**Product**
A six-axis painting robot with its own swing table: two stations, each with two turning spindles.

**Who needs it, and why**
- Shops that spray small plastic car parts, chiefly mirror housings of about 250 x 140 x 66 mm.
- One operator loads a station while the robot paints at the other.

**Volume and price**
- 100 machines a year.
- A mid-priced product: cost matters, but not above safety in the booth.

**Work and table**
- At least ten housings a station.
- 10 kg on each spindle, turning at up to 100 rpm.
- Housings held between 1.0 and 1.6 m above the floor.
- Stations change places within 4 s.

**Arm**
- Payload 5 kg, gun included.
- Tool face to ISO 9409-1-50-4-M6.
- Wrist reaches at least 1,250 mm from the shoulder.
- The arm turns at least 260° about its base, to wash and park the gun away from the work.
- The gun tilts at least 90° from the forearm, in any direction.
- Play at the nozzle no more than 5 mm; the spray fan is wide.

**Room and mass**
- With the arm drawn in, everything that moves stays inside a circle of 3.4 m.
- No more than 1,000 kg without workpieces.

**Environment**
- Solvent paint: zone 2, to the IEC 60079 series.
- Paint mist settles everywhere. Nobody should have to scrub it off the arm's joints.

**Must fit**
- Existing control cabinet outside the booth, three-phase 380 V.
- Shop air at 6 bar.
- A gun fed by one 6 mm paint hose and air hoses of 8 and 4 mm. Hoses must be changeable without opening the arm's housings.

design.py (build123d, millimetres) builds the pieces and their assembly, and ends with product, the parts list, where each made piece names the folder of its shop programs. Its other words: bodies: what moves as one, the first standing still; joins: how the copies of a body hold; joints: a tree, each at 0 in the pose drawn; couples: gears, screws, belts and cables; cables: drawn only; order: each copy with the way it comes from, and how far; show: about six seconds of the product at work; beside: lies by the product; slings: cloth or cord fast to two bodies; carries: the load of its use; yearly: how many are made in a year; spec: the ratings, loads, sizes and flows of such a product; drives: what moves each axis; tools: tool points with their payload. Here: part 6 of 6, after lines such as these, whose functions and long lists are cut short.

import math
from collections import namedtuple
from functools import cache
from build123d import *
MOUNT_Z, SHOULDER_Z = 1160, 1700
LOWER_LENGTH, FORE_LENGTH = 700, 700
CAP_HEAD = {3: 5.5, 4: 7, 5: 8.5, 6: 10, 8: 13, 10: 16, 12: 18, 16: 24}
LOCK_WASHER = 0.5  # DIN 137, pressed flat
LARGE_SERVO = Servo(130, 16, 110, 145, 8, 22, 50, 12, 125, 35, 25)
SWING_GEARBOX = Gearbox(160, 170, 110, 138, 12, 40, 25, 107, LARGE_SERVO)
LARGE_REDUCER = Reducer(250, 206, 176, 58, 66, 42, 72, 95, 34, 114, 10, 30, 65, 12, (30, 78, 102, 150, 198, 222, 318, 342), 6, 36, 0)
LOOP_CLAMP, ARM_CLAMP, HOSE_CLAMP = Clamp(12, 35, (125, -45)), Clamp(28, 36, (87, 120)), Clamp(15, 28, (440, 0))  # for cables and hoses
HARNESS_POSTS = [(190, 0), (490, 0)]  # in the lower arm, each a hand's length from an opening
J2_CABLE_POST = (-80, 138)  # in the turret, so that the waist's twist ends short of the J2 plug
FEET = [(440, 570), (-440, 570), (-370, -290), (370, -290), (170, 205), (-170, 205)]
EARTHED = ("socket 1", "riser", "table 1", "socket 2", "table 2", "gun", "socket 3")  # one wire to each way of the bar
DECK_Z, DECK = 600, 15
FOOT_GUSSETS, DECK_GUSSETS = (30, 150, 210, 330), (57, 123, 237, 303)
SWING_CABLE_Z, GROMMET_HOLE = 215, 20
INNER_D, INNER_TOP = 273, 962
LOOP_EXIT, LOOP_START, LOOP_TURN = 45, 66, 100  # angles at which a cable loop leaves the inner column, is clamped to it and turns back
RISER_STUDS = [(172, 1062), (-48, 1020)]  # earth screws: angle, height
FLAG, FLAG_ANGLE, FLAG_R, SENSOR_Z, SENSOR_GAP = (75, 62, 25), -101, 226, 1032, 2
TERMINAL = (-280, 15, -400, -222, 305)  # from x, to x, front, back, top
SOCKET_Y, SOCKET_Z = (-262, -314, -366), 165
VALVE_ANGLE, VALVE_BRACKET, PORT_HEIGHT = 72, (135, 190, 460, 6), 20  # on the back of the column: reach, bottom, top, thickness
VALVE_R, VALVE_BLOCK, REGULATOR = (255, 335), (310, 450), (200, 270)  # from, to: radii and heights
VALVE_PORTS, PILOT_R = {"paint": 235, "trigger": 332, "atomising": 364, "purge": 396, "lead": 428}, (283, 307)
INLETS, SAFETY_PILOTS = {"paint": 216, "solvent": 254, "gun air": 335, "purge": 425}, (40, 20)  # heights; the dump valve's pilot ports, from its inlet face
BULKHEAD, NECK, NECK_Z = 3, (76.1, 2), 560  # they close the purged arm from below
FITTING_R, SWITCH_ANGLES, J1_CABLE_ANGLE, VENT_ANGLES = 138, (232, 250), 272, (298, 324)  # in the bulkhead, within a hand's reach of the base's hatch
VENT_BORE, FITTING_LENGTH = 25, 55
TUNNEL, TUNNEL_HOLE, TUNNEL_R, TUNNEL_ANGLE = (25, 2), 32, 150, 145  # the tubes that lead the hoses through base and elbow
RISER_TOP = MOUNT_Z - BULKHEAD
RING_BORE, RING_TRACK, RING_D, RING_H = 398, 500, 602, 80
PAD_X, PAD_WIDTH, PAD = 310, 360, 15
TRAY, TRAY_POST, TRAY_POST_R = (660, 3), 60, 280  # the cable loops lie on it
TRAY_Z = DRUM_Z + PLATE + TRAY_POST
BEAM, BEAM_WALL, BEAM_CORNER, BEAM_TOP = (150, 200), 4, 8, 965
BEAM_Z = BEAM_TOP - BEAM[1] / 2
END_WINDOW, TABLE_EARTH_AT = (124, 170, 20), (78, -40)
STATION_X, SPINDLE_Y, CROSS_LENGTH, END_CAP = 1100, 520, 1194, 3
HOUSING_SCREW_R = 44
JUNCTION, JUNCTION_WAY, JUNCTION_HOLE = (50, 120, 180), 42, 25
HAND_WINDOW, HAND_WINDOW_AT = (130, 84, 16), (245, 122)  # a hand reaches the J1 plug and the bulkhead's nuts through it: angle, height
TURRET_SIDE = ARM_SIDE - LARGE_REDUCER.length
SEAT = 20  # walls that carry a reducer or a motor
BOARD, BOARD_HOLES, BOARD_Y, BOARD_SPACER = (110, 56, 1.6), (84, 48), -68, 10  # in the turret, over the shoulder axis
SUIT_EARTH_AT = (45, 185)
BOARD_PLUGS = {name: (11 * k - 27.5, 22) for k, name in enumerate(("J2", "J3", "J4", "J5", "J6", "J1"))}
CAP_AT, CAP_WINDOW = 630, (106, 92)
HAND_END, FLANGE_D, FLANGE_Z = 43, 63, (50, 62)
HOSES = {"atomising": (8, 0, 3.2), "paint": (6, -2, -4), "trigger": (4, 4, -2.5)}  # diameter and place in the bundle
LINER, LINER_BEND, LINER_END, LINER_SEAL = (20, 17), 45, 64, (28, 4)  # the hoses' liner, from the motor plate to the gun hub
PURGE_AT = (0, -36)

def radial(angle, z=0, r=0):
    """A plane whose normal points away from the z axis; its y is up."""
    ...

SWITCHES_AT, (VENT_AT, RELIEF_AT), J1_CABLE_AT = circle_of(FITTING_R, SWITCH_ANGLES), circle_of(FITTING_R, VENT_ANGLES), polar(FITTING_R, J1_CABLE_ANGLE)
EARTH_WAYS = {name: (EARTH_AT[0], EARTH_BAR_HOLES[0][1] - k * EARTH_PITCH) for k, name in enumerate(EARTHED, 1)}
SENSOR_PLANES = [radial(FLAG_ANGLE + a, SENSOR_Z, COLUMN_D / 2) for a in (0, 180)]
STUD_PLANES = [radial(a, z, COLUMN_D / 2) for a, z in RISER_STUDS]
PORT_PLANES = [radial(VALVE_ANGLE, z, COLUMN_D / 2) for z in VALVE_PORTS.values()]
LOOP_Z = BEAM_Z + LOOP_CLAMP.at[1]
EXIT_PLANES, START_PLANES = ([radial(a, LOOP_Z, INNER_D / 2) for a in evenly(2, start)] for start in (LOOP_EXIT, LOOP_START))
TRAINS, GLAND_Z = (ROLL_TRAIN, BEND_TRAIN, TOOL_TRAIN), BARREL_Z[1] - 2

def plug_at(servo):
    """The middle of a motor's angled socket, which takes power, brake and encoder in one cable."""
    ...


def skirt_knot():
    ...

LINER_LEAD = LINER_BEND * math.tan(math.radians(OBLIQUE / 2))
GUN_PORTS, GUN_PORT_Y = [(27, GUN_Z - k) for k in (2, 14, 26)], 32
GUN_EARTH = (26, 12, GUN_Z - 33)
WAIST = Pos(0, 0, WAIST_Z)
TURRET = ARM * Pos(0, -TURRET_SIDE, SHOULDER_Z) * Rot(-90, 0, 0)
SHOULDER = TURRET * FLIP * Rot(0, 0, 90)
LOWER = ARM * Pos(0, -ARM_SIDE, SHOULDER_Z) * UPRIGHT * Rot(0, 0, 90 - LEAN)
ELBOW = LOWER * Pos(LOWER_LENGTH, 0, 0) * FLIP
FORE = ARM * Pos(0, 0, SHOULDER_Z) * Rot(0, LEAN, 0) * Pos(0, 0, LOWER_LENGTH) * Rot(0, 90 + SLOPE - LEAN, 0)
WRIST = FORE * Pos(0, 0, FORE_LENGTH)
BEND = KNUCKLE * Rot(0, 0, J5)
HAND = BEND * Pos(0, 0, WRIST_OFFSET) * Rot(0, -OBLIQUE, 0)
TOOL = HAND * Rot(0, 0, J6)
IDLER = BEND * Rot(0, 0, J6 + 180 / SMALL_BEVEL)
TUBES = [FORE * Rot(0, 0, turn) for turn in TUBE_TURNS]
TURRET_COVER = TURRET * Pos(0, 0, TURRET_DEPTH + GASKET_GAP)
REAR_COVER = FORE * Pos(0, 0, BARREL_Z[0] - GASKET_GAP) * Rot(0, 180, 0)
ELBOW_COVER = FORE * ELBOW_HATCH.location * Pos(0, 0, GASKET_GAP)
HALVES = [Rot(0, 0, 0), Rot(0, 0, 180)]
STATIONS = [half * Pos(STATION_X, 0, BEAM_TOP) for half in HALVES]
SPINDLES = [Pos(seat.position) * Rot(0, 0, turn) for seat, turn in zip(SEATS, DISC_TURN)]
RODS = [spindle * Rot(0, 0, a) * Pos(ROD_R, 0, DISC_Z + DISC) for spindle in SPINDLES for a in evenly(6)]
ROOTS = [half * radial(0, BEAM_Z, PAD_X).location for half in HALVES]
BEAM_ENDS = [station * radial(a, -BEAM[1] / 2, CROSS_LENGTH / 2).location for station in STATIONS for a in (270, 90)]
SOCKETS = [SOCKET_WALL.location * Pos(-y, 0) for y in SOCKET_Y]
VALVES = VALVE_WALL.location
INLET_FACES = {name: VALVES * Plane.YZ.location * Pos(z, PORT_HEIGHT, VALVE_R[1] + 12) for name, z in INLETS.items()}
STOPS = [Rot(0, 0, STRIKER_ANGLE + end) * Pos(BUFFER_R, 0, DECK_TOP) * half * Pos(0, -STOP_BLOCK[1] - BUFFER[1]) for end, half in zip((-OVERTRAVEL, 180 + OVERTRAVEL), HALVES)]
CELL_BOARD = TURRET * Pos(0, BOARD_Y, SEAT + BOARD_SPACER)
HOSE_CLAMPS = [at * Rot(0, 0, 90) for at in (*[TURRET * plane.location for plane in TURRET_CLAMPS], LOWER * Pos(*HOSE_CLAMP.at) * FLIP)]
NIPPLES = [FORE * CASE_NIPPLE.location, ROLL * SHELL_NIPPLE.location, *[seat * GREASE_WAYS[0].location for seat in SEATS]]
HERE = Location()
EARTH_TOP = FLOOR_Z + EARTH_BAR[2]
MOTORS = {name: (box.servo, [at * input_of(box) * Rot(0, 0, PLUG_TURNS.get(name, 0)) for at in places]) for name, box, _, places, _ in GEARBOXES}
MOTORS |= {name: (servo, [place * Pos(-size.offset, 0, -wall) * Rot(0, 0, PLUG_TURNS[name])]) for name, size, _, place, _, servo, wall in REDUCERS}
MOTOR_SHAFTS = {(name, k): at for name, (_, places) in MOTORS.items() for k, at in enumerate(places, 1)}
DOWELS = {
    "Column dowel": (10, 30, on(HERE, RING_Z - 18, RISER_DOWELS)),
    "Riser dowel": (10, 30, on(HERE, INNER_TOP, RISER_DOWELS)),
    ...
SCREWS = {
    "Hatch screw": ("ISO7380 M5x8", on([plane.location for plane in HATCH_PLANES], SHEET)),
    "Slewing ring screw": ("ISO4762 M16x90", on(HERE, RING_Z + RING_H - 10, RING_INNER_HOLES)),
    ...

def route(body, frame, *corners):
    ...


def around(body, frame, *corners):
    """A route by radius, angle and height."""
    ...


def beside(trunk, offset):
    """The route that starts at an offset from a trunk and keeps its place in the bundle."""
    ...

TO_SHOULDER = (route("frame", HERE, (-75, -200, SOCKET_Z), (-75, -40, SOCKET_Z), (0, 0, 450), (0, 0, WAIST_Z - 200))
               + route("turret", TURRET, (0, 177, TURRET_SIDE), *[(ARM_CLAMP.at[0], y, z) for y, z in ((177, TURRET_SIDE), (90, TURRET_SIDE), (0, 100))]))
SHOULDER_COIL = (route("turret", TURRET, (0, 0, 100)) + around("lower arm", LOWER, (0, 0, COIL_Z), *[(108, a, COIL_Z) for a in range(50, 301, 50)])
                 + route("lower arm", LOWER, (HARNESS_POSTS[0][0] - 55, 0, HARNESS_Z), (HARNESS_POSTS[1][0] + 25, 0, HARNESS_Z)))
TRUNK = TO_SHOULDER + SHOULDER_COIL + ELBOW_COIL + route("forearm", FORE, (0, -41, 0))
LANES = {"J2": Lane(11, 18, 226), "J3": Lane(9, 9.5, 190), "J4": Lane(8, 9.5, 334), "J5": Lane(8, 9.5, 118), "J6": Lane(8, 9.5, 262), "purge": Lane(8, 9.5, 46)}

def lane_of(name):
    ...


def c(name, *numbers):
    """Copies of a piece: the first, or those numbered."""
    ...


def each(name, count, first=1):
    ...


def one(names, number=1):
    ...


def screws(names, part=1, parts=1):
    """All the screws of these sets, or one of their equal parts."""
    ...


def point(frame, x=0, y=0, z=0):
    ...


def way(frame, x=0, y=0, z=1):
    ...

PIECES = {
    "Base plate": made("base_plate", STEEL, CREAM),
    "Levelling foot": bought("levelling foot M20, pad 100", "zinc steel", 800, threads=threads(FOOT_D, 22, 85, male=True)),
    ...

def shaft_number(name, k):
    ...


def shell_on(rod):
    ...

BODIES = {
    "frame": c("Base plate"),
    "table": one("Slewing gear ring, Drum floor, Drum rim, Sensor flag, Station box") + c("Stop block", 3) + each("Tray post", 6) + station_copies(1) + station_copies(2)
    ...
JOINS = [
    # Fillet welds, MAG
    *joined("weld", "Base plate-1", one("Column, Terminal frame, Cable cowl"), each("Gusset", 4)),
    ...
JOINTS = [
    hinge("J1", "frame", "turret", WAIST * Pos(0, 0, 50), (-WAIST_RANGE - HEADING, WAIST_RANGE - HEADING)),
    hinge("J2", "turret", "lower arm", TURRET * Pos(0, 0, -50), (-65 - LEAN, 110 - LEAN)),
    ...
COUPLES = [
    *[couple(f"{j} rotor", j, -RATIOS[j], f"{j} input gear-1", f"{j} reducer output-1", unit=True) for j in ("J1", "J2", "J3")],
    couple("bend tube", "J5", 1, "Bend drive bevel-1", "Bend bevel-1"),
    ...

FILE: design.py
# Rated torque: motor x ratio x 0.8, less on J5 and J6 for their bevels; the gearing limits the peak. The J6 motor turns with J4 as well as J5
# Each wrist speed is that of one axis alone; when they move together the controller keeps every motor within 3000 rpm.
DRIVES = [
    {"joint": joint, "by": one(f"{motor} stator, {motor} rotor", k), "rated": rated, "peak": peak, "speed": speed, "brake": True, **more}
    for joint, motor, k, rated, peak, speed, more in [
        ("J1", "J1", 1, 690, 2000, 150, {}), ("J2", "J2", 1, 860, 2400, 120, {}), ("J3", "J3", 1, 305, 900, 150, {}),
        ("J4", "J4", 1, 50, 110, 360, {}), ("J5", "J5", 1, 40, 100, 360, {"with": "J4"}), ("J6", "J6", 1, 20, 60, 450, {"with": "J5"}),
        ("swing", "Swing", 1, 1400, 2000, 70, {}), ("spindle 1", "Spindle", 1, 25, 45, 720, {}), ("spindle 3", "Spindle", 2, 25, 45, 720, {}),
    ]
]


# ---- Harness


def cable(d, finish, corners, radii=None):
    """Each corner is rounded to 3.4 diameters, or to the radius given for its body."""
    ways = [(b - a).normalized() for (_, a), (_, b) in zip(corners, corners[1:])]
    through = []
    for (body, corner), u, v in zip(corners, ways[:1] + ways, ways + ways[-1:]):
        half, r = math.radians(u.get_angle(v)) / 2, radii[body] if radii else 3.4 * d
        middle = [(corner + (v - u) * (r * math.tan(half / 2) / (2 * math.cos(half))), (u + v).normalized())]
        for at, along in middle if half < 0.03 else [(corner - u * (r * math.tan(half)), u), *middle * (half > 0.35), (corner + v * (r * math.tan(half)), v)]:
            through.append([body, [round(x, 2) for x in at], [round(x, 4) for x in along]])
    return {"d": d, "finish": finish, "through": through}


def to_plug(name, body, lead, k=0):
    """The last two corners before a motor's socket, which is entered from the shaft's end, or from the rear if lead is negative."""
    servo, places = MOTORS[name]
    mouth = plug_at(servo) + Vector(0, 0, math.copysign(12, lead))
    return route(body, places[k], mouth + Vector(0, 0, lead), mouth)


def from_wall(y, z, x):
    """From the back of a socket to the turn toward the column."""
    return route("frame", HERE, (TERMINAL[0] + 20, y, SOCKET_Z + z), (x, y, SOCKET_Z + z))


def from_valve(name):
    return around("frame", HERE, *[(r, VALVE_ANGLE, VALVE_PORTS[name]) for r in (VALVE_R[0] - 12, 160)])


# For each motor above the waist: its height in the socket, how many corners it stays in the trunk, and its way from there
BRANCHES = {
    "J2": (-26, 4, route("turret", TURRET, (-21, 190, TURRET_SIDE), *[(J2_CABLE_POST[0], y, SEAT + 2 + LOOP_CLAMP.height) for y in (172, LARGE_REDUCER.offset)]) + to_plug("J2", "turret", 8)),
    "J3": (18, len(TO_SHOULDER + SHOULDER_COIL), to_plug("J3", "lower arm", 50)),
    "J4": (4, len(TRUNK), route("forearm", FORE, (24, 0, 14), (36, 30, 12)) + to_plug("J4", "forearm", 38)),
    "J5": (32, len(TRUNK), to_plug("J5", "forearm", 40)),
    "J6": (-10, len(TRUNK), to_plug("J6", "forearm", 40)),
}


def arm_cable(name):
    lane, (z, corners, end) = lane_of(name), BRANCHES[name]
    return cable(LANES[name].d, SERVO_CABLE, from_wall(SOCKET_Y[0], z, lane[0][1].X) + lane[1:corners] + end)


def from_board(name, rise):
    return route("turret", CELL_BOARD, *[(*BOARD_PLUGS[name], z) for z in (BOARD[2] + 7, rise)])


def back_up_lead(name):
    """From the board through the shoulder, beside the motor's own cable and into the same socket."""
    _, corners, end = BRANCHES[name]
    lane = lane_of(name)[len(TO_SHOULDER):corners] + end
    x, y, _ = (TURRET.inverse() * Pos(lane[0][1])).position
    inward, bends = Vector(-x, -y).normalized() * 6, {"turret": 10, "lower arm": 27, "forearm": 21}
    return cable(3, SIGNAL_CABLE, from_board(name, 30) + route("turret", TURRET, Vector(x, y, 55) + inward) + beside(lane, (TURRET * Pos(inward)).position - TURRET.position)[1:], bends)


def drum_loop(k, rise_r, lift):
    """Up the inner column, through its bush and clamp, and round a loop on the tray to the table's clamp. The bend rolls on by 110 degrees as the table swings."""
    z, low, inner, clamp_x = LOOP_Z + lift, TRAY_Z + TRAY[1] + 6 + lift, INNER_D / 2 + LOOP_CLAMP.height, PAD_X - PAD - LOOP_CLAMP.height
    tangent = [(inner / math.cos(math.radians(a - LOOP_START)), a, z) for a in (LOOP_EXIT, LOOP_START + 14)]
    return (around("frame", HALVES[k], (rise_r, LOOP_EXIT, 500), (rise_r, LOOP_EXIT, z), *tangent, (180, LOOP_TURN + 16, low))
            + around("table", HALVES[k], *[(270, LOOP_TURN + a, low) for a in (10, -18, -45)]) + route("table", HALVES[k], (clamp_x, LOOP_CLAMP.at[0] + 40, z), (clamp_x, TABLE_EARTH_AT[0] if lift > 0 else JUNCTION_WAY, z)))


def spindle_cables(k):
    """Through the drum and along the beam to the junction box; from there to the motor."""
    half, end = HALVES[k], STATION_X + BEAM[0] / 2 + JUNCTION[0] - 20
    feed = (from_wall(SOCKET_Y[1], -5 - 12 * k, -38) + route("frame", HERE, (-38, 30 - 130 * k, SOCKET_Z - 5 - 12 * k)) + drum_loop(k, 66, -2)
            + route("table", half, (STATION_X - 200, JUNCTION_WAY, BEAM_Z + 5), (end, JUNCTION_WAY, BEAM_Z + 5)))
    lead = route("table", half, (end, JUNCTION_WAY, BEAM_Z - 5), (STATION_X + 55, JUNCTION_WAY, BEAM_Z - 5)) + to_plug("Spindle", "table", 60, k)
    return [cable(8, SERVO_CABLE, feed), cable(8, SERVO_CABLE, lead)]


def from_bulkhead(angle, under, r, z):
    """From under a fitting to a radius inside the inner column, and down to a height."""
    return around("frame", HERE, (FITTING_R, angle, RISER_TOP - under), (FITTING_R, angle, 1075), (r, angle, 1010), (r, angle, z))


def waist_cable():
    """Up through its gland and over to the J1 motor, in a loop that lets the plug be drawn and brought out of the hatch."""
    foot = from_wall(SOCKET_Y[0], -42, -105) + route("frame", HERE, (-105, -60, SOCKET_Z - 42), (-105, -60, 260))
    return cable(11, SERVO_CABLE, foot + from_bulkhead(J1_CABLE_ANGLE, -175, 84, NECK_Z)[::-1] + to_plug("J1", "frame", 70))


def sensor_cables():
    """The swing sensors, the vent's flow switch and the pressure switches, each down the column to the third socket."""
    starts = [route("frame", plane.location, (0, 0, -35), (0, 0, -110), (0, z - SENSOR_Z, -110)) for plane, z in zip(SENSOR_PLANES, (400, 560))]
    starts += [from_bulkhead(angle, FITTING_LENGTH, 100, 300) for angle in (*SWITCH_ANGLES, VENT_ANGLES[0])]
    return [cable(4.5, SIGNAL_CABLE, start + route("frame", HERE, (7 * k - 108, -110, SOCKET_Z + 45)) + from_wall(SOCKET_Y[2] + 12 - 6 * k, 45, 7 * k - 108)[::-1]) for k, start in enumerate(starts)]


def to_earth(name, z, x):
    """The last three corners of a wire: along x at a height, and down to its own way of the earth bar."""
    at = EARTH_WAYS[name]
    return route("frame", HERE, (x, at[1], z), (*at, z), (*at, EARTH_TOP + LOCK_WASHER + 5))


def table_earth(k):
    """It is laced to its spindle cable."""
    x, z = 12 * k - 92, 118 - 5 * k
    return to_earth(f"table {k + 1}", z, x)[::-1] + route("frame", HERE, (x, -100, z), (60 - 70 * k, -70 * k, z)) + drum_loop(k, 60, 4) + route("table", ROOTS[k], (*TABLE_EARTH_AT, -PAD - 6))


def brush_lead(k, side):
    """From a spindle's earth brush along the beam's wall to the earth terminal in the junction box."""
    y, end = JUNCTION_WAY + 7 * side, BEAM[0] / 2 + JUNCTION[0] - 20
    return route("table", STATIONS[k], (HOUSING_SCREW_R + 5, side * SPINDLE_Y, -10), (64, side * SPINDLE_Y, -10), (56, y + 60 * side, -BEAM[1] / 2), (56, y, -BEAM[1] / 2), (end, y, -BEAM[1] / 2))


def pilot_tube(name, k):
    """From the dump valve to a shut-off valve."""
    rise = 45 + 15 * k
    return route("frame", INLET_FACES["gun air"], *[(0, y, SAFETY_PILOTS[1 - k]) for y in (21, rise)]) + route("frame", INLET_FACES[name], *[(0, y, SAFETY_PILOTS[1]) for y in (rise, 21)])


# The hoses run outside the purged arm, under the suit, with a loop for the range of each of J1, J2 and J3. They are drawn out at the gun without opening a cover
HOSE_RUN = (around("frame", HERE, (90, TUNNEL_ANGLE, 450), (90, TUNNEL_ANGLE, 1010), (TUNNEL_R, TUNNEL_ANGLE, 1110))
            + around("frame", WAIST, (TUNNEL_R, TUNNEL_ANGLE, 42), (148, 178, 16), (152, 208, 12))
            + around("turret", WAIST, (200, 204, 50), (196, 178, 50), (196, 150, 50), (190, 122, 50))
            + route("turret", HOSE_CLAMPS[0], (0, 70, HOSE_CLAMP.height), (0, -60, HOSE_CLAMP.height)) + around("turret", TURRET, (160, 185, 100), (164, 215, 86), (166, 245, 72))
            + route("turret", HOSE_CLAMPS[1], (0, 43, HOSE_CLAMP.height), (0, -110, HOSE_CLAMP.height))
            + route("lower arm", LOWER, (245, -65, -85), (215, 80, -70), (285, 80, -35), (325, 0, -HOSE_CLAMP.height), (485, 0, -HOSE_CLAMP.height), (510, -35, -105), (545, 70, -95), (600, 110, -30), (700, 132, -28))
            + route("forearm", FORE, (0, -85, -146), (0, 0, -152), (0, 0, -110), (0, 0, FORE_LENGTH - 2 * LINER_LEAD))
            + route("roll", WRIST, (0, 0, 0)) + route("bend", HAND, (0, 0, 0)) + route("tool", TOOL, (0, 0, FLANGE_Z[1] + 28), (0, 84, FLANGE_Z[1] + 28)))
HOSE_BENDS = dict.fromkeys(BODIES, 27) | dict.fromkeys(("roll", "bend"), LINER_BEND)


def hose(name, port, finish):
    (d, x, y), (px, pz) = HOSES[name], GUN_PORTS[port]
    lane = beside(HOSE_RUN, Vector(x, y))
    foot = route("frame", HERE, (lane[0][1].X, lane[0][1].Y, VALVE_PORTS[name]))
    return cable(d, finish, from_valve(name) + foot + lane[1:] + route("tool", TOOL, (px, 92 - 9 * port, pz), (px, GUN_PORT_Y, pz)), HOSE_BENDS)


def gun_earth():
    """From the earth bar to the gun, laced into the hoses' bundle all the way."""
    lane, (x, y, z) = beside(HOSE_RUN, Vector(-6, 0.5)), GUN_EARTH
    foot = to_earth("gun", 103, -68)[::-1] + route("frame", HERE, (lane[0][1].X, lane[0][1].Y, 103))
    return cable(2.5, EARTH_WIRE, foot + lane[1:] + route("tool", TOOL, (x, 65, z - 2), (x, y + CAP_HEAD[4] / 2, z - 2)), HOSE_BENDS | {"frame": 22})


SERVO_CABLE, SIGNAL_CABLE, EARTH_WIRE, AIR_HOSE, PAINT_HOSE = "#e8731a plastic", "grey plastic", "#9bbb2a plastic", "#dfe6ea plastic", "#e6dfa8 plastic"

# Supply, from the control cabinet outside the booth (3 x 380 V, 8 kVA, with its breakers) by the three sockets. No terminal or joint lies open in the terminal box:
#   servo rail, 3 x 200 V from nine drives: J1, J2, swing 9 A (27 A peak) on 1.5 mm2 and 40 A contacts; J3 6 A (18 A) on 1 mm2; J4, J5, J6 and both spindles 2.8 A (8.4 A) on 0.5 mm2
#   brake rail, 24 V 5 A, one output of its drive to each brake; encoder rail, 5 V 0.2 A and serial data from its drive to each encoder
#   purge rail, 24 V 0.2 A, from the purge controller to the purge valve alone
#   spray rail, 24 V 1 A: the dump valve straight from the rail; trigger and flush on two switched outputs, paint pressure and atomising air on two current outputs, timed to the path
#   sensor rail, 8.2 V 8 mA from five isolating barriers: two swing sensors, the vent's flow switch, two pressure switches
#   encoder back-up, 3.6 V from two cells on the board in the turret, through diodes and resistors that make it intrinsically safe, by a lead of its own to each of J1 to J6
# One hybrid cable takes motor, brake, encoder and earth to each servo: socket 1 for J1 to J6, socket 2 for swing, spindles and valves, socket 3 for the sensor rail alone.
# Purge: a regulator at 2 bar and the diffuser's 4 mm orifice give 250 l/min. They pass the wrist motors, the bores of the three reducers and every arm motor, and go out by the vent under the base at 5 mbar.
# The relief valve beside it opens at 10 mbar; either of them alone passes the 580 l/min that the orifice lets by at 6 bar if the regulator fails.
# The cabinet's purge controller lets servo, brake, encoder and spray rails come on only after the flow switch has been made for 120 s, which is ten changes of air.
# Each pressure switch lies in its own channel of a cross-monitored safety relay with force-guided contacts, as do the stop buttons: any of them cuts those four rails.
# Then the brakes drop, the dump valve shuts off and vents all gun air, and springs close the gun's needle and the shut-off valves of paint and solvent. The purge runs on.
# Earth: the bar is screwed to bare metal of the pedestal. Each socket, the riser, each half of the table and the gun have a wire and a locked way of their own; the ring lugs are left out
# Turret, lower arm and forearm are earthed by the earth cores of the motors that they carry.
# Static, under 1 Mohm to the bar: the gun by its wire, and hub and flange through the gun; each spindle with its disc and rods by a brush; the suit by a lead to the turret.
CABLES = [
    waist_cable(), *map(arm_cable, BRANCHES),
    cable(11, SERVO_CABLE, from_wall(SOCKET_Y[1], -42, -52) + route("frame", HERE, (-52, -150, SOCKET_Z - 42), (-52, 0, SOCKET_Z - 34), (-130, 0, SWING_CABLE_Z)) + to_plug("Swing", "frame", SWING_CABLE_Z - DECK_Z + SWING_GEARBOX.length + LARGE_SERVO.stator)),
    *spindle_cables(0), *spindle_cables(1), *sensor_cables(),
    cable(7, SIGNAL_CABLE, from_wall(SOCKET_Y[1], 30, -55) + route("frame", HERE, (-55, -130, SOCKET_Z + 30), (110, 20, VALVE_PORTS["lead"])) + from_valve("lead")[::-1]),
    cable(3, SIGNAL_CABLE, from_board("J1", 25) + route("turret", TURRET, (74, -30, 55), (74, 177, 36), (0, 177, 36)) + route("frame", WAIST, (-19, -11, -60), (-19, -85, -75)) + to_plug("J1", "frame", 25)),
    cable(3, SIGNAL_CABLE, from_board("J2", 25) + route("turret", TURRET, (-75, 10, 70)) + to_plug("J2", "turret", 25)),
    *map(back_up_lead, ("J3", "J4", "J5", "J6")),
    *[cable(4, EARTH_WIRE, to_earth(f"socket {k}", SOCKET_Z - 52, TERMINAL[0] + 20)) for k in (1, 2, 3)],
    cable(4, EARTH_WIRE, route("frame", STUD_PLANES[0].location, (0, 0, -16), (0, 0, -105), (0, 108 - RISER_STUDS[0][1], -105)) + to_earth("riser", 108, -107)),
    *[cable(4, EARTH_WIRE, table_earth(k)) for k in (0, 1)],
    gun_earth(), *[cable(3, EARTH_WIRE, brush_lead(k, side)) for k in (0, 1) for side in (-1, 1)],
    cable(2.5, EARTH_WIRE, route("turret", TURRET, (*SUIT_EARTH_AT, -5), (*SUIT_EARTH_AT, -25), skirt_knot() + Vector(25, -25, 40), skirt_knot())),
    hose("atomising", 0, AIR_HOSE), hose("paint", 1, PAINT_HOSE), hose("trigger", 2, AIR_HOSE),
    cable(LANES["purge"].d, AIR_HOSE, from_valve("purge") + route("frame", HERE, (25, -45, 440), lane_of("purge")[2][1] + Vector(0, 0, 50)) + lane_of("purge")[3:-1] + route("forearm", FORE, (-5, -20, 8), (*PURGE_AT, 70), (*PURGE_AT, GLAND_Z - 18))),
    *[cable(4, AIR_HOSE, route("frame", VALVES, (r, VALVE_BLOCK[0] - 8, PORT_HEIGHT), (r, REGULATOR[1] + 8, PORT_HEIGHT))) for r in PILOT_R],
    *[cable(4, AIR_HOSE, pilot_tube(name, k)) for k, name in enumerate(("solvent", "paint"))],
    cable(5, SIGNAL_CABLE, route("frame", INLET_FACES["gun air"], (42, 11, 32), (42, 80, 32)) + route("frame", VALVES, *[(sum(VALVE_R) / 2, INLETS["gun air"] + 42, z) for z in (100, 70)])),
]


# ---- Order of assembly


def put(copies, frame=HERE, travel=60, side=1):
    """A step that brings copies in along the z of a frame, from its plus or minus side."""
    return {"put": one(copies) if isinstance(copies, str) else copies, "from": way(frame, z=side), "travel": travel}


def led_in(copies, frame, *moves):
    """A step with several straight moves, given in a frame, from the place outward."""
    return {"put": copies, "path": [[Vector(move).length * v for v in way(frame, *move)] for move in moves]}


def drive_in(names, part=1, parts=1):
    """Steps for sets of screws, one for each way that they point."""
    steps = {}
    for copy in screws(names, part, parts):
        name, _, k = copy.rpartition("-")
        size, places = SCREWS[name]
        step = put([], places[int(k) - 1], int(size.partition("x")[2]) + 6)
        steps.setdefault((name, *step["from"]), step)["put"].append(copy)
    return list(steps.values())


def swung_in(name, frame, part=1, parts=1, level=False, over=2):
    """Steps for screws that are brought to their holes from the side, toward the z axis of a frame."""
    size, places = SCREWS[name]
    steps = []
    for copy in screws(name, part, parts):
        place = places[int(copy.rpartition("-")[2]) - 1]
        x, y, _ = (frame.inverse() * place).position
        steps.append({"put": [copy], "path": [[v * (int(size.partition("x")[2]) + over) for v in way(place)], [v * 150 for v in way(frame, x, 0 if level else y, 0)]]})
    return steps


def unit(name, first, steps, frame=HERE, travel=100, side=1):
    """A group that is built aside, and the step that brings it in."""
    return [{"group": name, "steps": [{"put": one(first) if isinstance(first, str) else first}, *steps]}, put([f"@{name}"], frame, travel, side)]


def race(name, frame, side=1, k=1, travel=60):
    return put(one(f"{name} inner, {name} outer", k), frame, travel, side)


def key_in(name, number, frame):
    return put(c(name, number), frame * Rot(0, 90, 0), 8)


def pin_in(name, *numbers):
    _, length, places = DOWELS[name]
    return put(c(name, *numbers), places[numbers[0] - 1 if numbers else 0], length)


def motor_in(name, gear, k=1):
    servo, places = MOTORS[name]
    steps = [put(c(f"{name} {gear}", k), places[k - 1], servo.reach), *drive_in("Input gear screw", shaft_number(name, k), len(MOTOR_SHAFTS))]
    fixing = swung_in("Swing motor screw", Rot(0, 0, 90), level=True) if name == "Swing" else drive_in(f"{name} motor screw", k, len(places))
    return unit(f"{name} motor {k}", one(f"{name} stator, {name} rotor, {name} brake, {name} encoder", k), steps, places[k - 1], servo.reach + 5, -1) + fixing


def side_of(angle):
    return radial(angle).location


def spindle_steps(k):
    spindle = SPINDLES[k - 1]
    shaft = [race("Upper spindle bearing", HERE, -1, k, 100)]
    steps = [put(c("Spindle plate", k), side=-1), *drive_in("Housing screw", k, 4), put(c("Earth brush", k), side=-1), put(c("Grease nipple", k + 2), NIPPLES[k + 1]), *drive_in("Grease plug", k, 4),
             *unit(f"shaft {k}", c("Spindle", k), shaft), put(c("Bearing spacer", k), travel=80, side=-1), race("Lower spindle bearing", HERE, -1, k), put(c("Seal collar", k), side=-1),
             put(c("Spindle seal", k), travel=80), put(c("Spindle seal", k + 4), side=-1), put(c("Slinger", k), side=-1),
             key_in("Spindle key", 2 * k - 1, spindle), put(c("Spindle pulley", k), side=-1), put(c("Pulley washer", k), side=-1), *drive_in("Pulley screw", k, 4)]
    return unit(f"spindle unit {k}", c("Spindle housing", k), steps)


def fixture_steps(k):
    rods = range(6 * k - 5, 6 * k + 1)
    return [key_in("Spindle key", 2 * k, SPINDLES[k - 1]), put(c("Disc hub", k)), *drive_in("Hub screw", k, 4), put(c("Disc", k)), *drive_in("Disc screw", k, 4),
            *[step for n in rods for step in unit(f"rod {n}", c("Rod", n), [put(c("Rod tab", n), side=-1)], travel=50)], put(c("Rod nut", *rods), travel=35, side=-1), *drive_in("Tab screw", k, 4)]


def station_steps(k):
    a, b, root = 2 * k - 1, 2 * k, ROOTS[k - 1]
    drive = [put(one("Spindle gearbox, Spindle gearbox output", k), side=-1), *drive_in("Spindle gearbox screw", k, 2), put(c("Drive pulley", k)), *drive_in("Drive pulley screw", k, 2), put(each("Drive post", 4, 4 * k - 3)),
             *drive_in("Drive plate screw", k, 2), *motor_in("Spindle", "sun gear", k)]
    return [
        *unit(f"main beam {k}", c("Main beam", k), [put(c("Beam flange", a), root, side=-1), put(c("Beam flange", b), root)], root), *swung_in("Beam root screw", root, k, 2, level=True),
        *unit(f"cross beam {k}", c("Cross beam", k), [put(c("Cross beam pad", k), root, side=-1), *[put(c("End frame", n), BEAM_ENDS[n - 1]) for n in (a, b)]], root), *swung_in("Beam tip screw", root, k, 2, level=True),
        led_in(c("Cable bush", k + 2), root, (0, 0, 30), (0, -150, 0)), led_in(c("Cable clamp", k), root, (0, 0, -20), (300, 0, 0)),
        put(c("Junction bush", k), root), put(c("Junction box", k), root), *drive_in("Junction box screw", k, 2), *spindle_steps(a), *spindle_steps(b),
        *unit(f"spindle drive {k}", c("Drive plate", k), drive, travel=220, side=-1), *drive_in("Drive post screw", k, 2),
        # The belts are laid on the drive's pulley before it is lifted in, and slipped on the spindles' pulleys through the beam's open ends. Their tension is gauged through the hand holes
        {"put": c("Belt", a, b), "in_place": "threaded"},
        *drive_in("Spindle plate screw", k, 2), put(c("Drive lid", k), side=-1), *drive_in("Drive lid screw", k, 2),
        *[put(c("End cap", n), BEAM_ENDS[n - 1]) for n in (a, b)], put(each("Beam lid", 4, 4 * k - 3)), *drive_in("End cap screw, Beam lid screw", k, 2), *fixture_steps(a), *fixture_steps(b),
    ]


PEDESTAL_STEPS = [
    put("Column"), put(each("Gusset", 4)), put("Deck"), *[put(c("Gusset", k + 5), side_of(a)) for k, a in enumerate(DECK_GUSSETS)], put("Seat ring"), put(each("Guard post", 4)),
    put(c("Stop block", 1, 2)), put("Valve bracket", side_of(VALVE_ANGLE), 150), put("Cable cowl", side_of(270), 100), pin_in("Column dowel", 1, 2),
    *unit("box back", "Motor box back", [put(each("Clinch nut", 6, 7), side_of(180))], side_of(90), 250), *unit("box", "Motor box", [put(each("Clinch nut", 6), side_of(0))], side_of(180), 260),
    put("Terminal frame", side_of(270)), put(each("Levelling foot", len(FEET)), travel=80, side=-1), put(each("Foot nut", len(FEET))),
]
WORKSTATION_STEPS = [
    *unit("pedestal", "Base plate", PEDESTAL_STEPS),
    put("Slewing inner ring, Slewing gear ring", travel=120), *drive_in("Slewing ring screw"), *[led_in(c("Stop buffer", k), stop, (0, 20, 0), (0, 0, 400)) for k, stop in enumerate(STOPS, 1)],
    *unit("inner column", "Column foot", [put("Inner column"), put("Column flange"), pin_in("Riser dowel", 1, 2)]), *swung_in("Column screw", HERE, over=RING_H),
    *[led_in(c("Cable bush", k), HERE, (x, 0, 0), (0, 400, 0)) for k, x in ((1, -25), (2, 25))],
    led_in(one("Swing gearbox, Swing gearbox output"), HERE, (0, 0, -130), (0, -300, 0)), *drive_in("Swing gearbox screw"), put("Swing pinion", travel=100), put("Pinion washer"), *drive_in("Swing pinion screw"), *motor_in("Swing", "sun gear"),
    put(c("Motor box lid", 1), side_of(270)), put(c("Motor box lid", 2), side_of(90)), *drive_in("Motor box screw"),
    *unit("drum", "Drum floor", [put(c("Drum pad", 1, 2)), put("Drum rim"), *drive_in("Table earth screw"), put(c("Stop block", 3), side=-1)], travel=380), *drive_in("Drum screw"),
    put(each("Tray post", 6), travel=280), put(c("Cable tray", 1), side_of(90), 400), put(c("Cable tray", 2), side_of(270), 400), *drive_in("Tray screw"),
    *[put(c(name, k), plane.location, 300) for name, planes in (("Junction bush", EXIT_PLANES), ("Cable clamp", START_PLANES)) for k, plane in enumerate(planes, 3)],
    *unit("lid", "Drum lid", [put("Sensor flag")]), put(c("Drum lid", 2)), *drive_in("Drum lid screw"),
    *unit("riser", "Riser foot", [put("Riser"), put("Riser flange"), *[put(c("Swing sensor", k + 1), plane.location) for k, plane in enumerate(SENSOR_PLANES)], *drive_in("Earth screw"),
                                  *[led_in(c("Earth nut", k + 1), plane.location, (0, 0, -60), (0, 700, 0)) for k, plane in enumerate(STUD_PLANES)], put(c("Base dowel", 1, 2))]), *drive_in("Riser screw"),
    *station_steps(1), *station_steps(2), put("Station box", side=-1), *drive_in("Station box screw"),
    unit("nose guard", "Nose guard", [put("Nose guard top")])[0], led_in(["@nose guard"], HERE, (-380, 0, 0), (0, 0, -200), (-1000, 0, 0)),
    *unit("tail guard", "Tail guard", [put("Tail guard top")], side_of(0), 380), *drive_in("Guard screw"),
    put(c("Drum cover", 1), side_of(270)), put(c("Drum cover", 2), side_of(90)), *drive_in("Drum cover screw"),
    put("Earth bar"), put(c("Main earth washer", 1, 2) + each("Earth way washer", len(EARTHED))), *drive_in("Main earth screw, Earth way screw"),
    put(each("Socket", len(SOCKETS)), SOCKETS[0]), *drive_in("Socket screw"),
    put(each("Cable bush", len(PORT_PLANES), 5), side_of(VALVE_ANGLE), 150), put("Valve block, Paint regulator", VALVES), *drive_in("Valve screw"),
    put(one("Purge regulator, Dump valve") + c("Shut-off valve", 1, 2), side_of(VALVE_ANGLE)),
    put("Hatch", side_of(270)), *drive_in("Hatch screw"), put("Terminal hood", side_of(270), 220), *drive_in("Hood screw"),
]
WAIST_STEPS = [
    pin_in("Output dowel"), pin_in("Zero pin"), *drive_in("Suit earth screw"), put(c("Harness clamp", 3) + c("Cable clamp", 5), TURRET, 150),
    put("Cable sleeve", side=-1), *unit("J1 reducer", "J1 reducer case, J1 reducer output", [pin_in("Case dowel")], travel=110, side=-1), *drive_in("J1 output screw"),
    *unit("waist plate", "Waist plate", [put("Input O-ring"), put("Waist stop"), *drive_in("Waist stop screw")], side=-1), *drive_in("J1 case screw"), put("Large motor O-ring", side=-1), *motor_in("J1", "input gear"),
]
LOWER_STEPS = [
    pin_in("Zero pin", 2),
    *[led_in(c("Harness clamp", k), LOWER, (0, 0, 24), (opening - x, 0, 0), (0, 0, 100)) for k, ((x, _), opening) in enumerate(zip(HARNESS_POSTS, (0, CAP_AT)), 1)],
    put(c("Cable sleeve", 2) + c("Elbow sleeve"), LOWER, side=-1),
]
TUBE_STEPS = [
    key_in("Tube key", 2, TUBES[0]), put("Roll hub", FORE), race("Roll tube bearing", FORE, -1),
    *unit("middle tube", "Bend tube", [race("Bend tube bearing", FORE, k=2), put("Bend shim", FORE), key_in("Tube key", 4, TUBES[1]), put("Bend drive bevel", FORE)], FORE, 520),
    *unit("inner tube", "Tool tube", [race("Tool tube bearing", FORE, k=2), put("Tool shim", FORE), key_in("Tube key", 6, TUBES[2]), put("Tool bevel", FORE)], FORE, 580),
]
KNUCKLE_STEPS = [
    race("J5 bearing", BEND), pin_in("Bend dowel", 1, 2),
    *unit("idler", "Idler tube", [race("Idler bearing", BEND, -1), put(c("Tool shim", 2), BEND, side=-1), key_in("Tube key", 7, IDLER), put(c("Tool bevel", 2), BEND, side=-1)], BEND, side=-1),
    race("Idler bearing", BEND, k=2), put(c("Tool shim", 3), BEND), key_in("Tube key", 8, IDLER), put(c("Tool bevel", 3), BEND), put("Seal sleeve", BEND),
]
FLANGE_STEPS = [
    *unit("tool ring", "Tool ring", [put("J6 seal", HAND)], HAND, side=-1), race("J6 bearing", HAND, -1), put("Tool spacer", HAND, side=-1),
    put(c("Tool shim", 4), HAND, side=-1), key_in("Tube key", 9, TOOL), put(c("Tool bevel", 4), HAND, side=-1), pin_in("Flange dowel"), put("Liner seal", HAND),
]
WRIST_STEPS = [
    put("Roll sleeve", FORE, side=-1), pin_in("Roll dowel"), put(c("Grease nipple", 2), NIPPLES[1]),
    *unit("roll ring", "Roll ring", [put("J4 seal", FORE)], FORE, side=-1), race("J4 bearing", FORE, -1), *unit("tubes", "Roll tube", TUBE_STEPS, FORE, side=-1), *drive_in("Roll hub screw"),
]
WRIST_DRIVE_STEPS = [pin_in("Guide dowel", 1, 2), *[put(f"{j} gearbox, {j} gearbox output", FORE, side=-1) for j in ("J4", "J5", "J6")], *drive_in("Wrist gearbox screw"), put("Tool pinion", FORE), *drive_in("Pinion screw")]
FOREARM_STEPS = [
    race("Pinion bearing", FORE, -1), race("Pinion bearing", FORE, -1, 2), put("Roll tube spring", FORE), pin_in("Forearm dowel"), put("Grease nipple", NIPPLES[0]),
    put("Forearm tube", FORE), *swung_in("Forearm screw", FORE), put("Wrist base", FORE), *swung_in("Wrist base screw", FORE),
    *unit("wrist", "Roll shell", WRIST_STEPS, FORE, 520), *drive_in("Roll ring screw"),
    # Wheels and rear bearings are drawn on by a rod through their tube, so that no force passes the front bearings
    key_in("Tube key", 1, TUBES[0]), put("Roll wheel", FORE, 90, -1), put("Roll pinion", FORE, 90, -1), put("Bend tube spring", FORE, 80, -1), race("Bend tube bearing", FORE, -1, travel=80),
    key_in("Tube key", 3, TUBES[1]), put("Bend wheel", FORE, side=-1), put("Bend pinion", FORE, 90, -1), put("Tool tube spring", FORE, side=-1), race("Tool tube bearing", FORE, -1),
    key_in("Tube key", 5, TUBES[2]), put("Tool wheel", FORE, side=-1),
    *unit("knuckle", "Bend bevel", KNUCKLE_STEPS, BEND), *unit("bend ring", "Bend ring", [put("J5 seal", BEND)], BEND), *drive_in("Bend ring screw"), put("Bend shell", BEND), *drive_in("Bend shell screw"),
    *unit("flange", "Tool flange", FLANGE_STEPS, HAND), *drive_in("Tool ring screw"),
    # The motor plate slides on along its dowels while the gearboxes have no motors and turn freely
    *unit("wrist drive", "Motor plate", WRIST_DRIVE_STEPS, FORE, side=-1), *drive_in("Motor plate screw"), put("Purge fitting", FORE, side=-1),
    {"put": one("Hose liner, Roll liner, Bend liner"), "in_place": "threaded"}, put("Hose gland", FORE, 100, -1), put("Gland plate", FORE, 100, -1), put(c("Hose tunnel", 2), FORE, 100, -1), led_in(screws("Gland screw"), FORE, (0, 0, -250)),
    *[step for j in ("J4", "J5", "J6") for step in motor_in(j, "sun gear")], *drive_in("Mastering plug"),
]
ARM_STEPS = [
    *unit("bulkhead", "Bulkhead", [put("Neck", side=-1), put("Cable transit", side=-1), put(one("Purge vent, Relief valve, Cable gland, Tunnel bush") + c("Pressure switch", 1, 2), side=-1),
                                   put(each("Vent nut", 2) + each("Bulkhead nut", 3))], travel=620),
    # The J1 cable goes through the bulkhead with its plug on, and is plugged in through the base's hatch once the waist is seated
    put("Base"), *drive_in("Base screw"), pin_in("Waist dowel"), put("Hose tunnel", travel=220), *unit("waist", "Turret", WAIST_STEPS, travel=220), *swung_in("Waist plate screw", HERE),
    led_in(c("Tunnel bush", 2), side_of(TUNNEL_ANGLE), (0, 25, 0), (0, 0, 150)),
    put(c("Input O-ring", 2), SHOULDER), *unit("J2 reducer", "J2 reducer case, J2 reducer output", [pin_in("Case dowel", 2)], SHOULDER, 60), *drive_in("J2 case screw"),
    put(c("Large motor O-ring", 2), TURRET, 150), *motor_in("J2", "input gear"),
    put(each("Board spacer", 4), TURRET, 150), put("Interface board", TURRET, 150), *drive_in("Board screw"),
    put(c("Output dowel", 2), SHOULDER, 20), *unit("lower arm", "Lower arm", LOWER_STEPS, LOWER, 110), put(each("J2 washer", 8), LOWER, 100), *drive_in("J2 output screw"),
    put(c("Input O-ring", 3), ELBOW), *unit("J3 reducer", "J3 reducer case, J3 reducer output", [pin_in("J3 case dowel")], ELBOW, 80), *drive_in("J3 case screw"),
    put("J3 motor O-ring", LOWER, 110), *motor_in("J3", "input gear"),
    *unit("elbow", "Elbow housing", [pin_in("Output dowel", 3), pin_in("Zero pin", 3)], ELBOW), put(each("J3 washer", 8), ELBOW, 180), *drive_in("J3 output screw"), put("Elbow clamp", ELBOW, 180),
    *unit("forearm", "Gear case", FOREARM_STEPS, FORE, 260), *swung_in("Gear case screw", FORE), *[put(c("Hose clamp", k), at) for k, at in enumerate(HOSE_CLAMPS, 1)],
    *[step for seal, cover, screw, frame in [("Turret gasket", "Turret cover", "Turret cover screw", TURRET_COVER), ("Dome gasket", "Shoulder dome", "Dome screw", LOWER), ("Cap gasket", "Motor cap", "Motor cap screw", LOWER),
                                             ("Rear gasket", "Rear cover", "Rear cover screw", REAR_COVER), ("Elbow lid gasket", "Elbow lid", "Elbow lid screw", ELBOW_COVER),
                                             ("Base gasket", "Base lid", "Base lid screw", side_of(HAND_WINDOW_AT[0]))]
      for step in (put(seal, frame, 100), put(cover, frame, 100), *drive_in(screw))],
    put(c("Tunnel bush", 3), REAR_COVER), *unit("gun bracket", "Gun hub", [put("Gun rod", TOOL), *drive_in("Gun rod screw")], TOOL), *drive_in("Gun hub screw"),
    *unit("gun", "Gun body, Air cap, Needle knob, Gun elbow", drive_in("Gun earth screw"), TOOL), *drive_in("Gun screw"),
    # The suit is sewn beforehand and drawn over the arm like a stocking
    put("Suit tie", LOWER, 300, -1), put("Skirt tie", LOWER, 300),
    *[put(f"{panel} {name}", LOWER, 400, side) for name in ("sleeve", "hood", "skirt") for panel, side in (("Near", 1), ("Far", -1))], {"put": one("Cuff band, Hem band"), "in_place": "tied"},
]
ORDER = WORKSTATION_STEPS + ARM_STEPS + [led_in([shell_on(k)], rod, (0, 0, 25), (70, 0, 0)) for k, rod in enumerate(RODS)] + [put("Paint pot, Paint pot lid")]

SHOW = [
    {"move": {"J1": 30, "J2": -4, "J3": 8, "J4": -15, "J5": 10, "J6": -112, "spindle 1": 90}, "seconds": 1},
    {"move": {"J2": 9, "J3": 11, "J4": 10, "J5": -18, "spindle 1": 450}, "seconds": 1.1},
    {"move": {"J1": 80, "spindle 1": 630}, "seconds": 0.7},
    {"move": {"J2": -4, "J3": 8, "J4": -15, "J5": 10, "spindle 1": 990}, "seconds": 1},
    {"move": {"J1": 0, "J2": -12, "J3": 0, "J4": 0, "J5": 0, "J6": 0, "swing": 180, "spindle 1": 1080, "spindle 3": 360}, "seconds": 3},
]

product = {
    "name": "Six-axis painting robot on a swing table",
    "yearly": 100,
    "pieces": PIECES,
    "bodies": BODIES,
    "joins": JOINS,
    "joints": JOINTS,
    "couples": COUPLES,
    "drives": DRIVES,
    "tools": [{"on": "Tool flange-1", "at": point(TOOL, z=FLANGE_Z[1]), "payload_kg": 5}],
    # The suit is a stretch cloth with a 5 mm grid of carbon yarn and a dissipative, paint-tight polyurethane coat, heat-set over forms and sewn with conductive thread.
    "slings": [[f"{side} {name}-1", *between] for side in ("Near", "Far") for name, between in (("skirt", ("turret", "lower arm")), ("hood", ("lower arm", "forearm")))],
    "cables": CABLES,
    "order": ORDER,
    "show": SHOW,
    "carries": [{"on": c("Disc", k), "newtons": 100} for k in (1, 2, 3, 4)],
    "beside": one("Paint pot, Paint pot lid"),
    "spec": {
        "grams": 780000,
        "mates": [["Tool flange-1", "PCD 50"]],
        "flows": [{"of": "air", "bar": 0.005, "in": point(FORE, 20, PURGE_AT[1], GLAND_Z - 15), "out": [*VENT_AT, MOUNT_Z + 5], "bore": 20}],  # the purge; paint and gun air run in hoses
    },
}
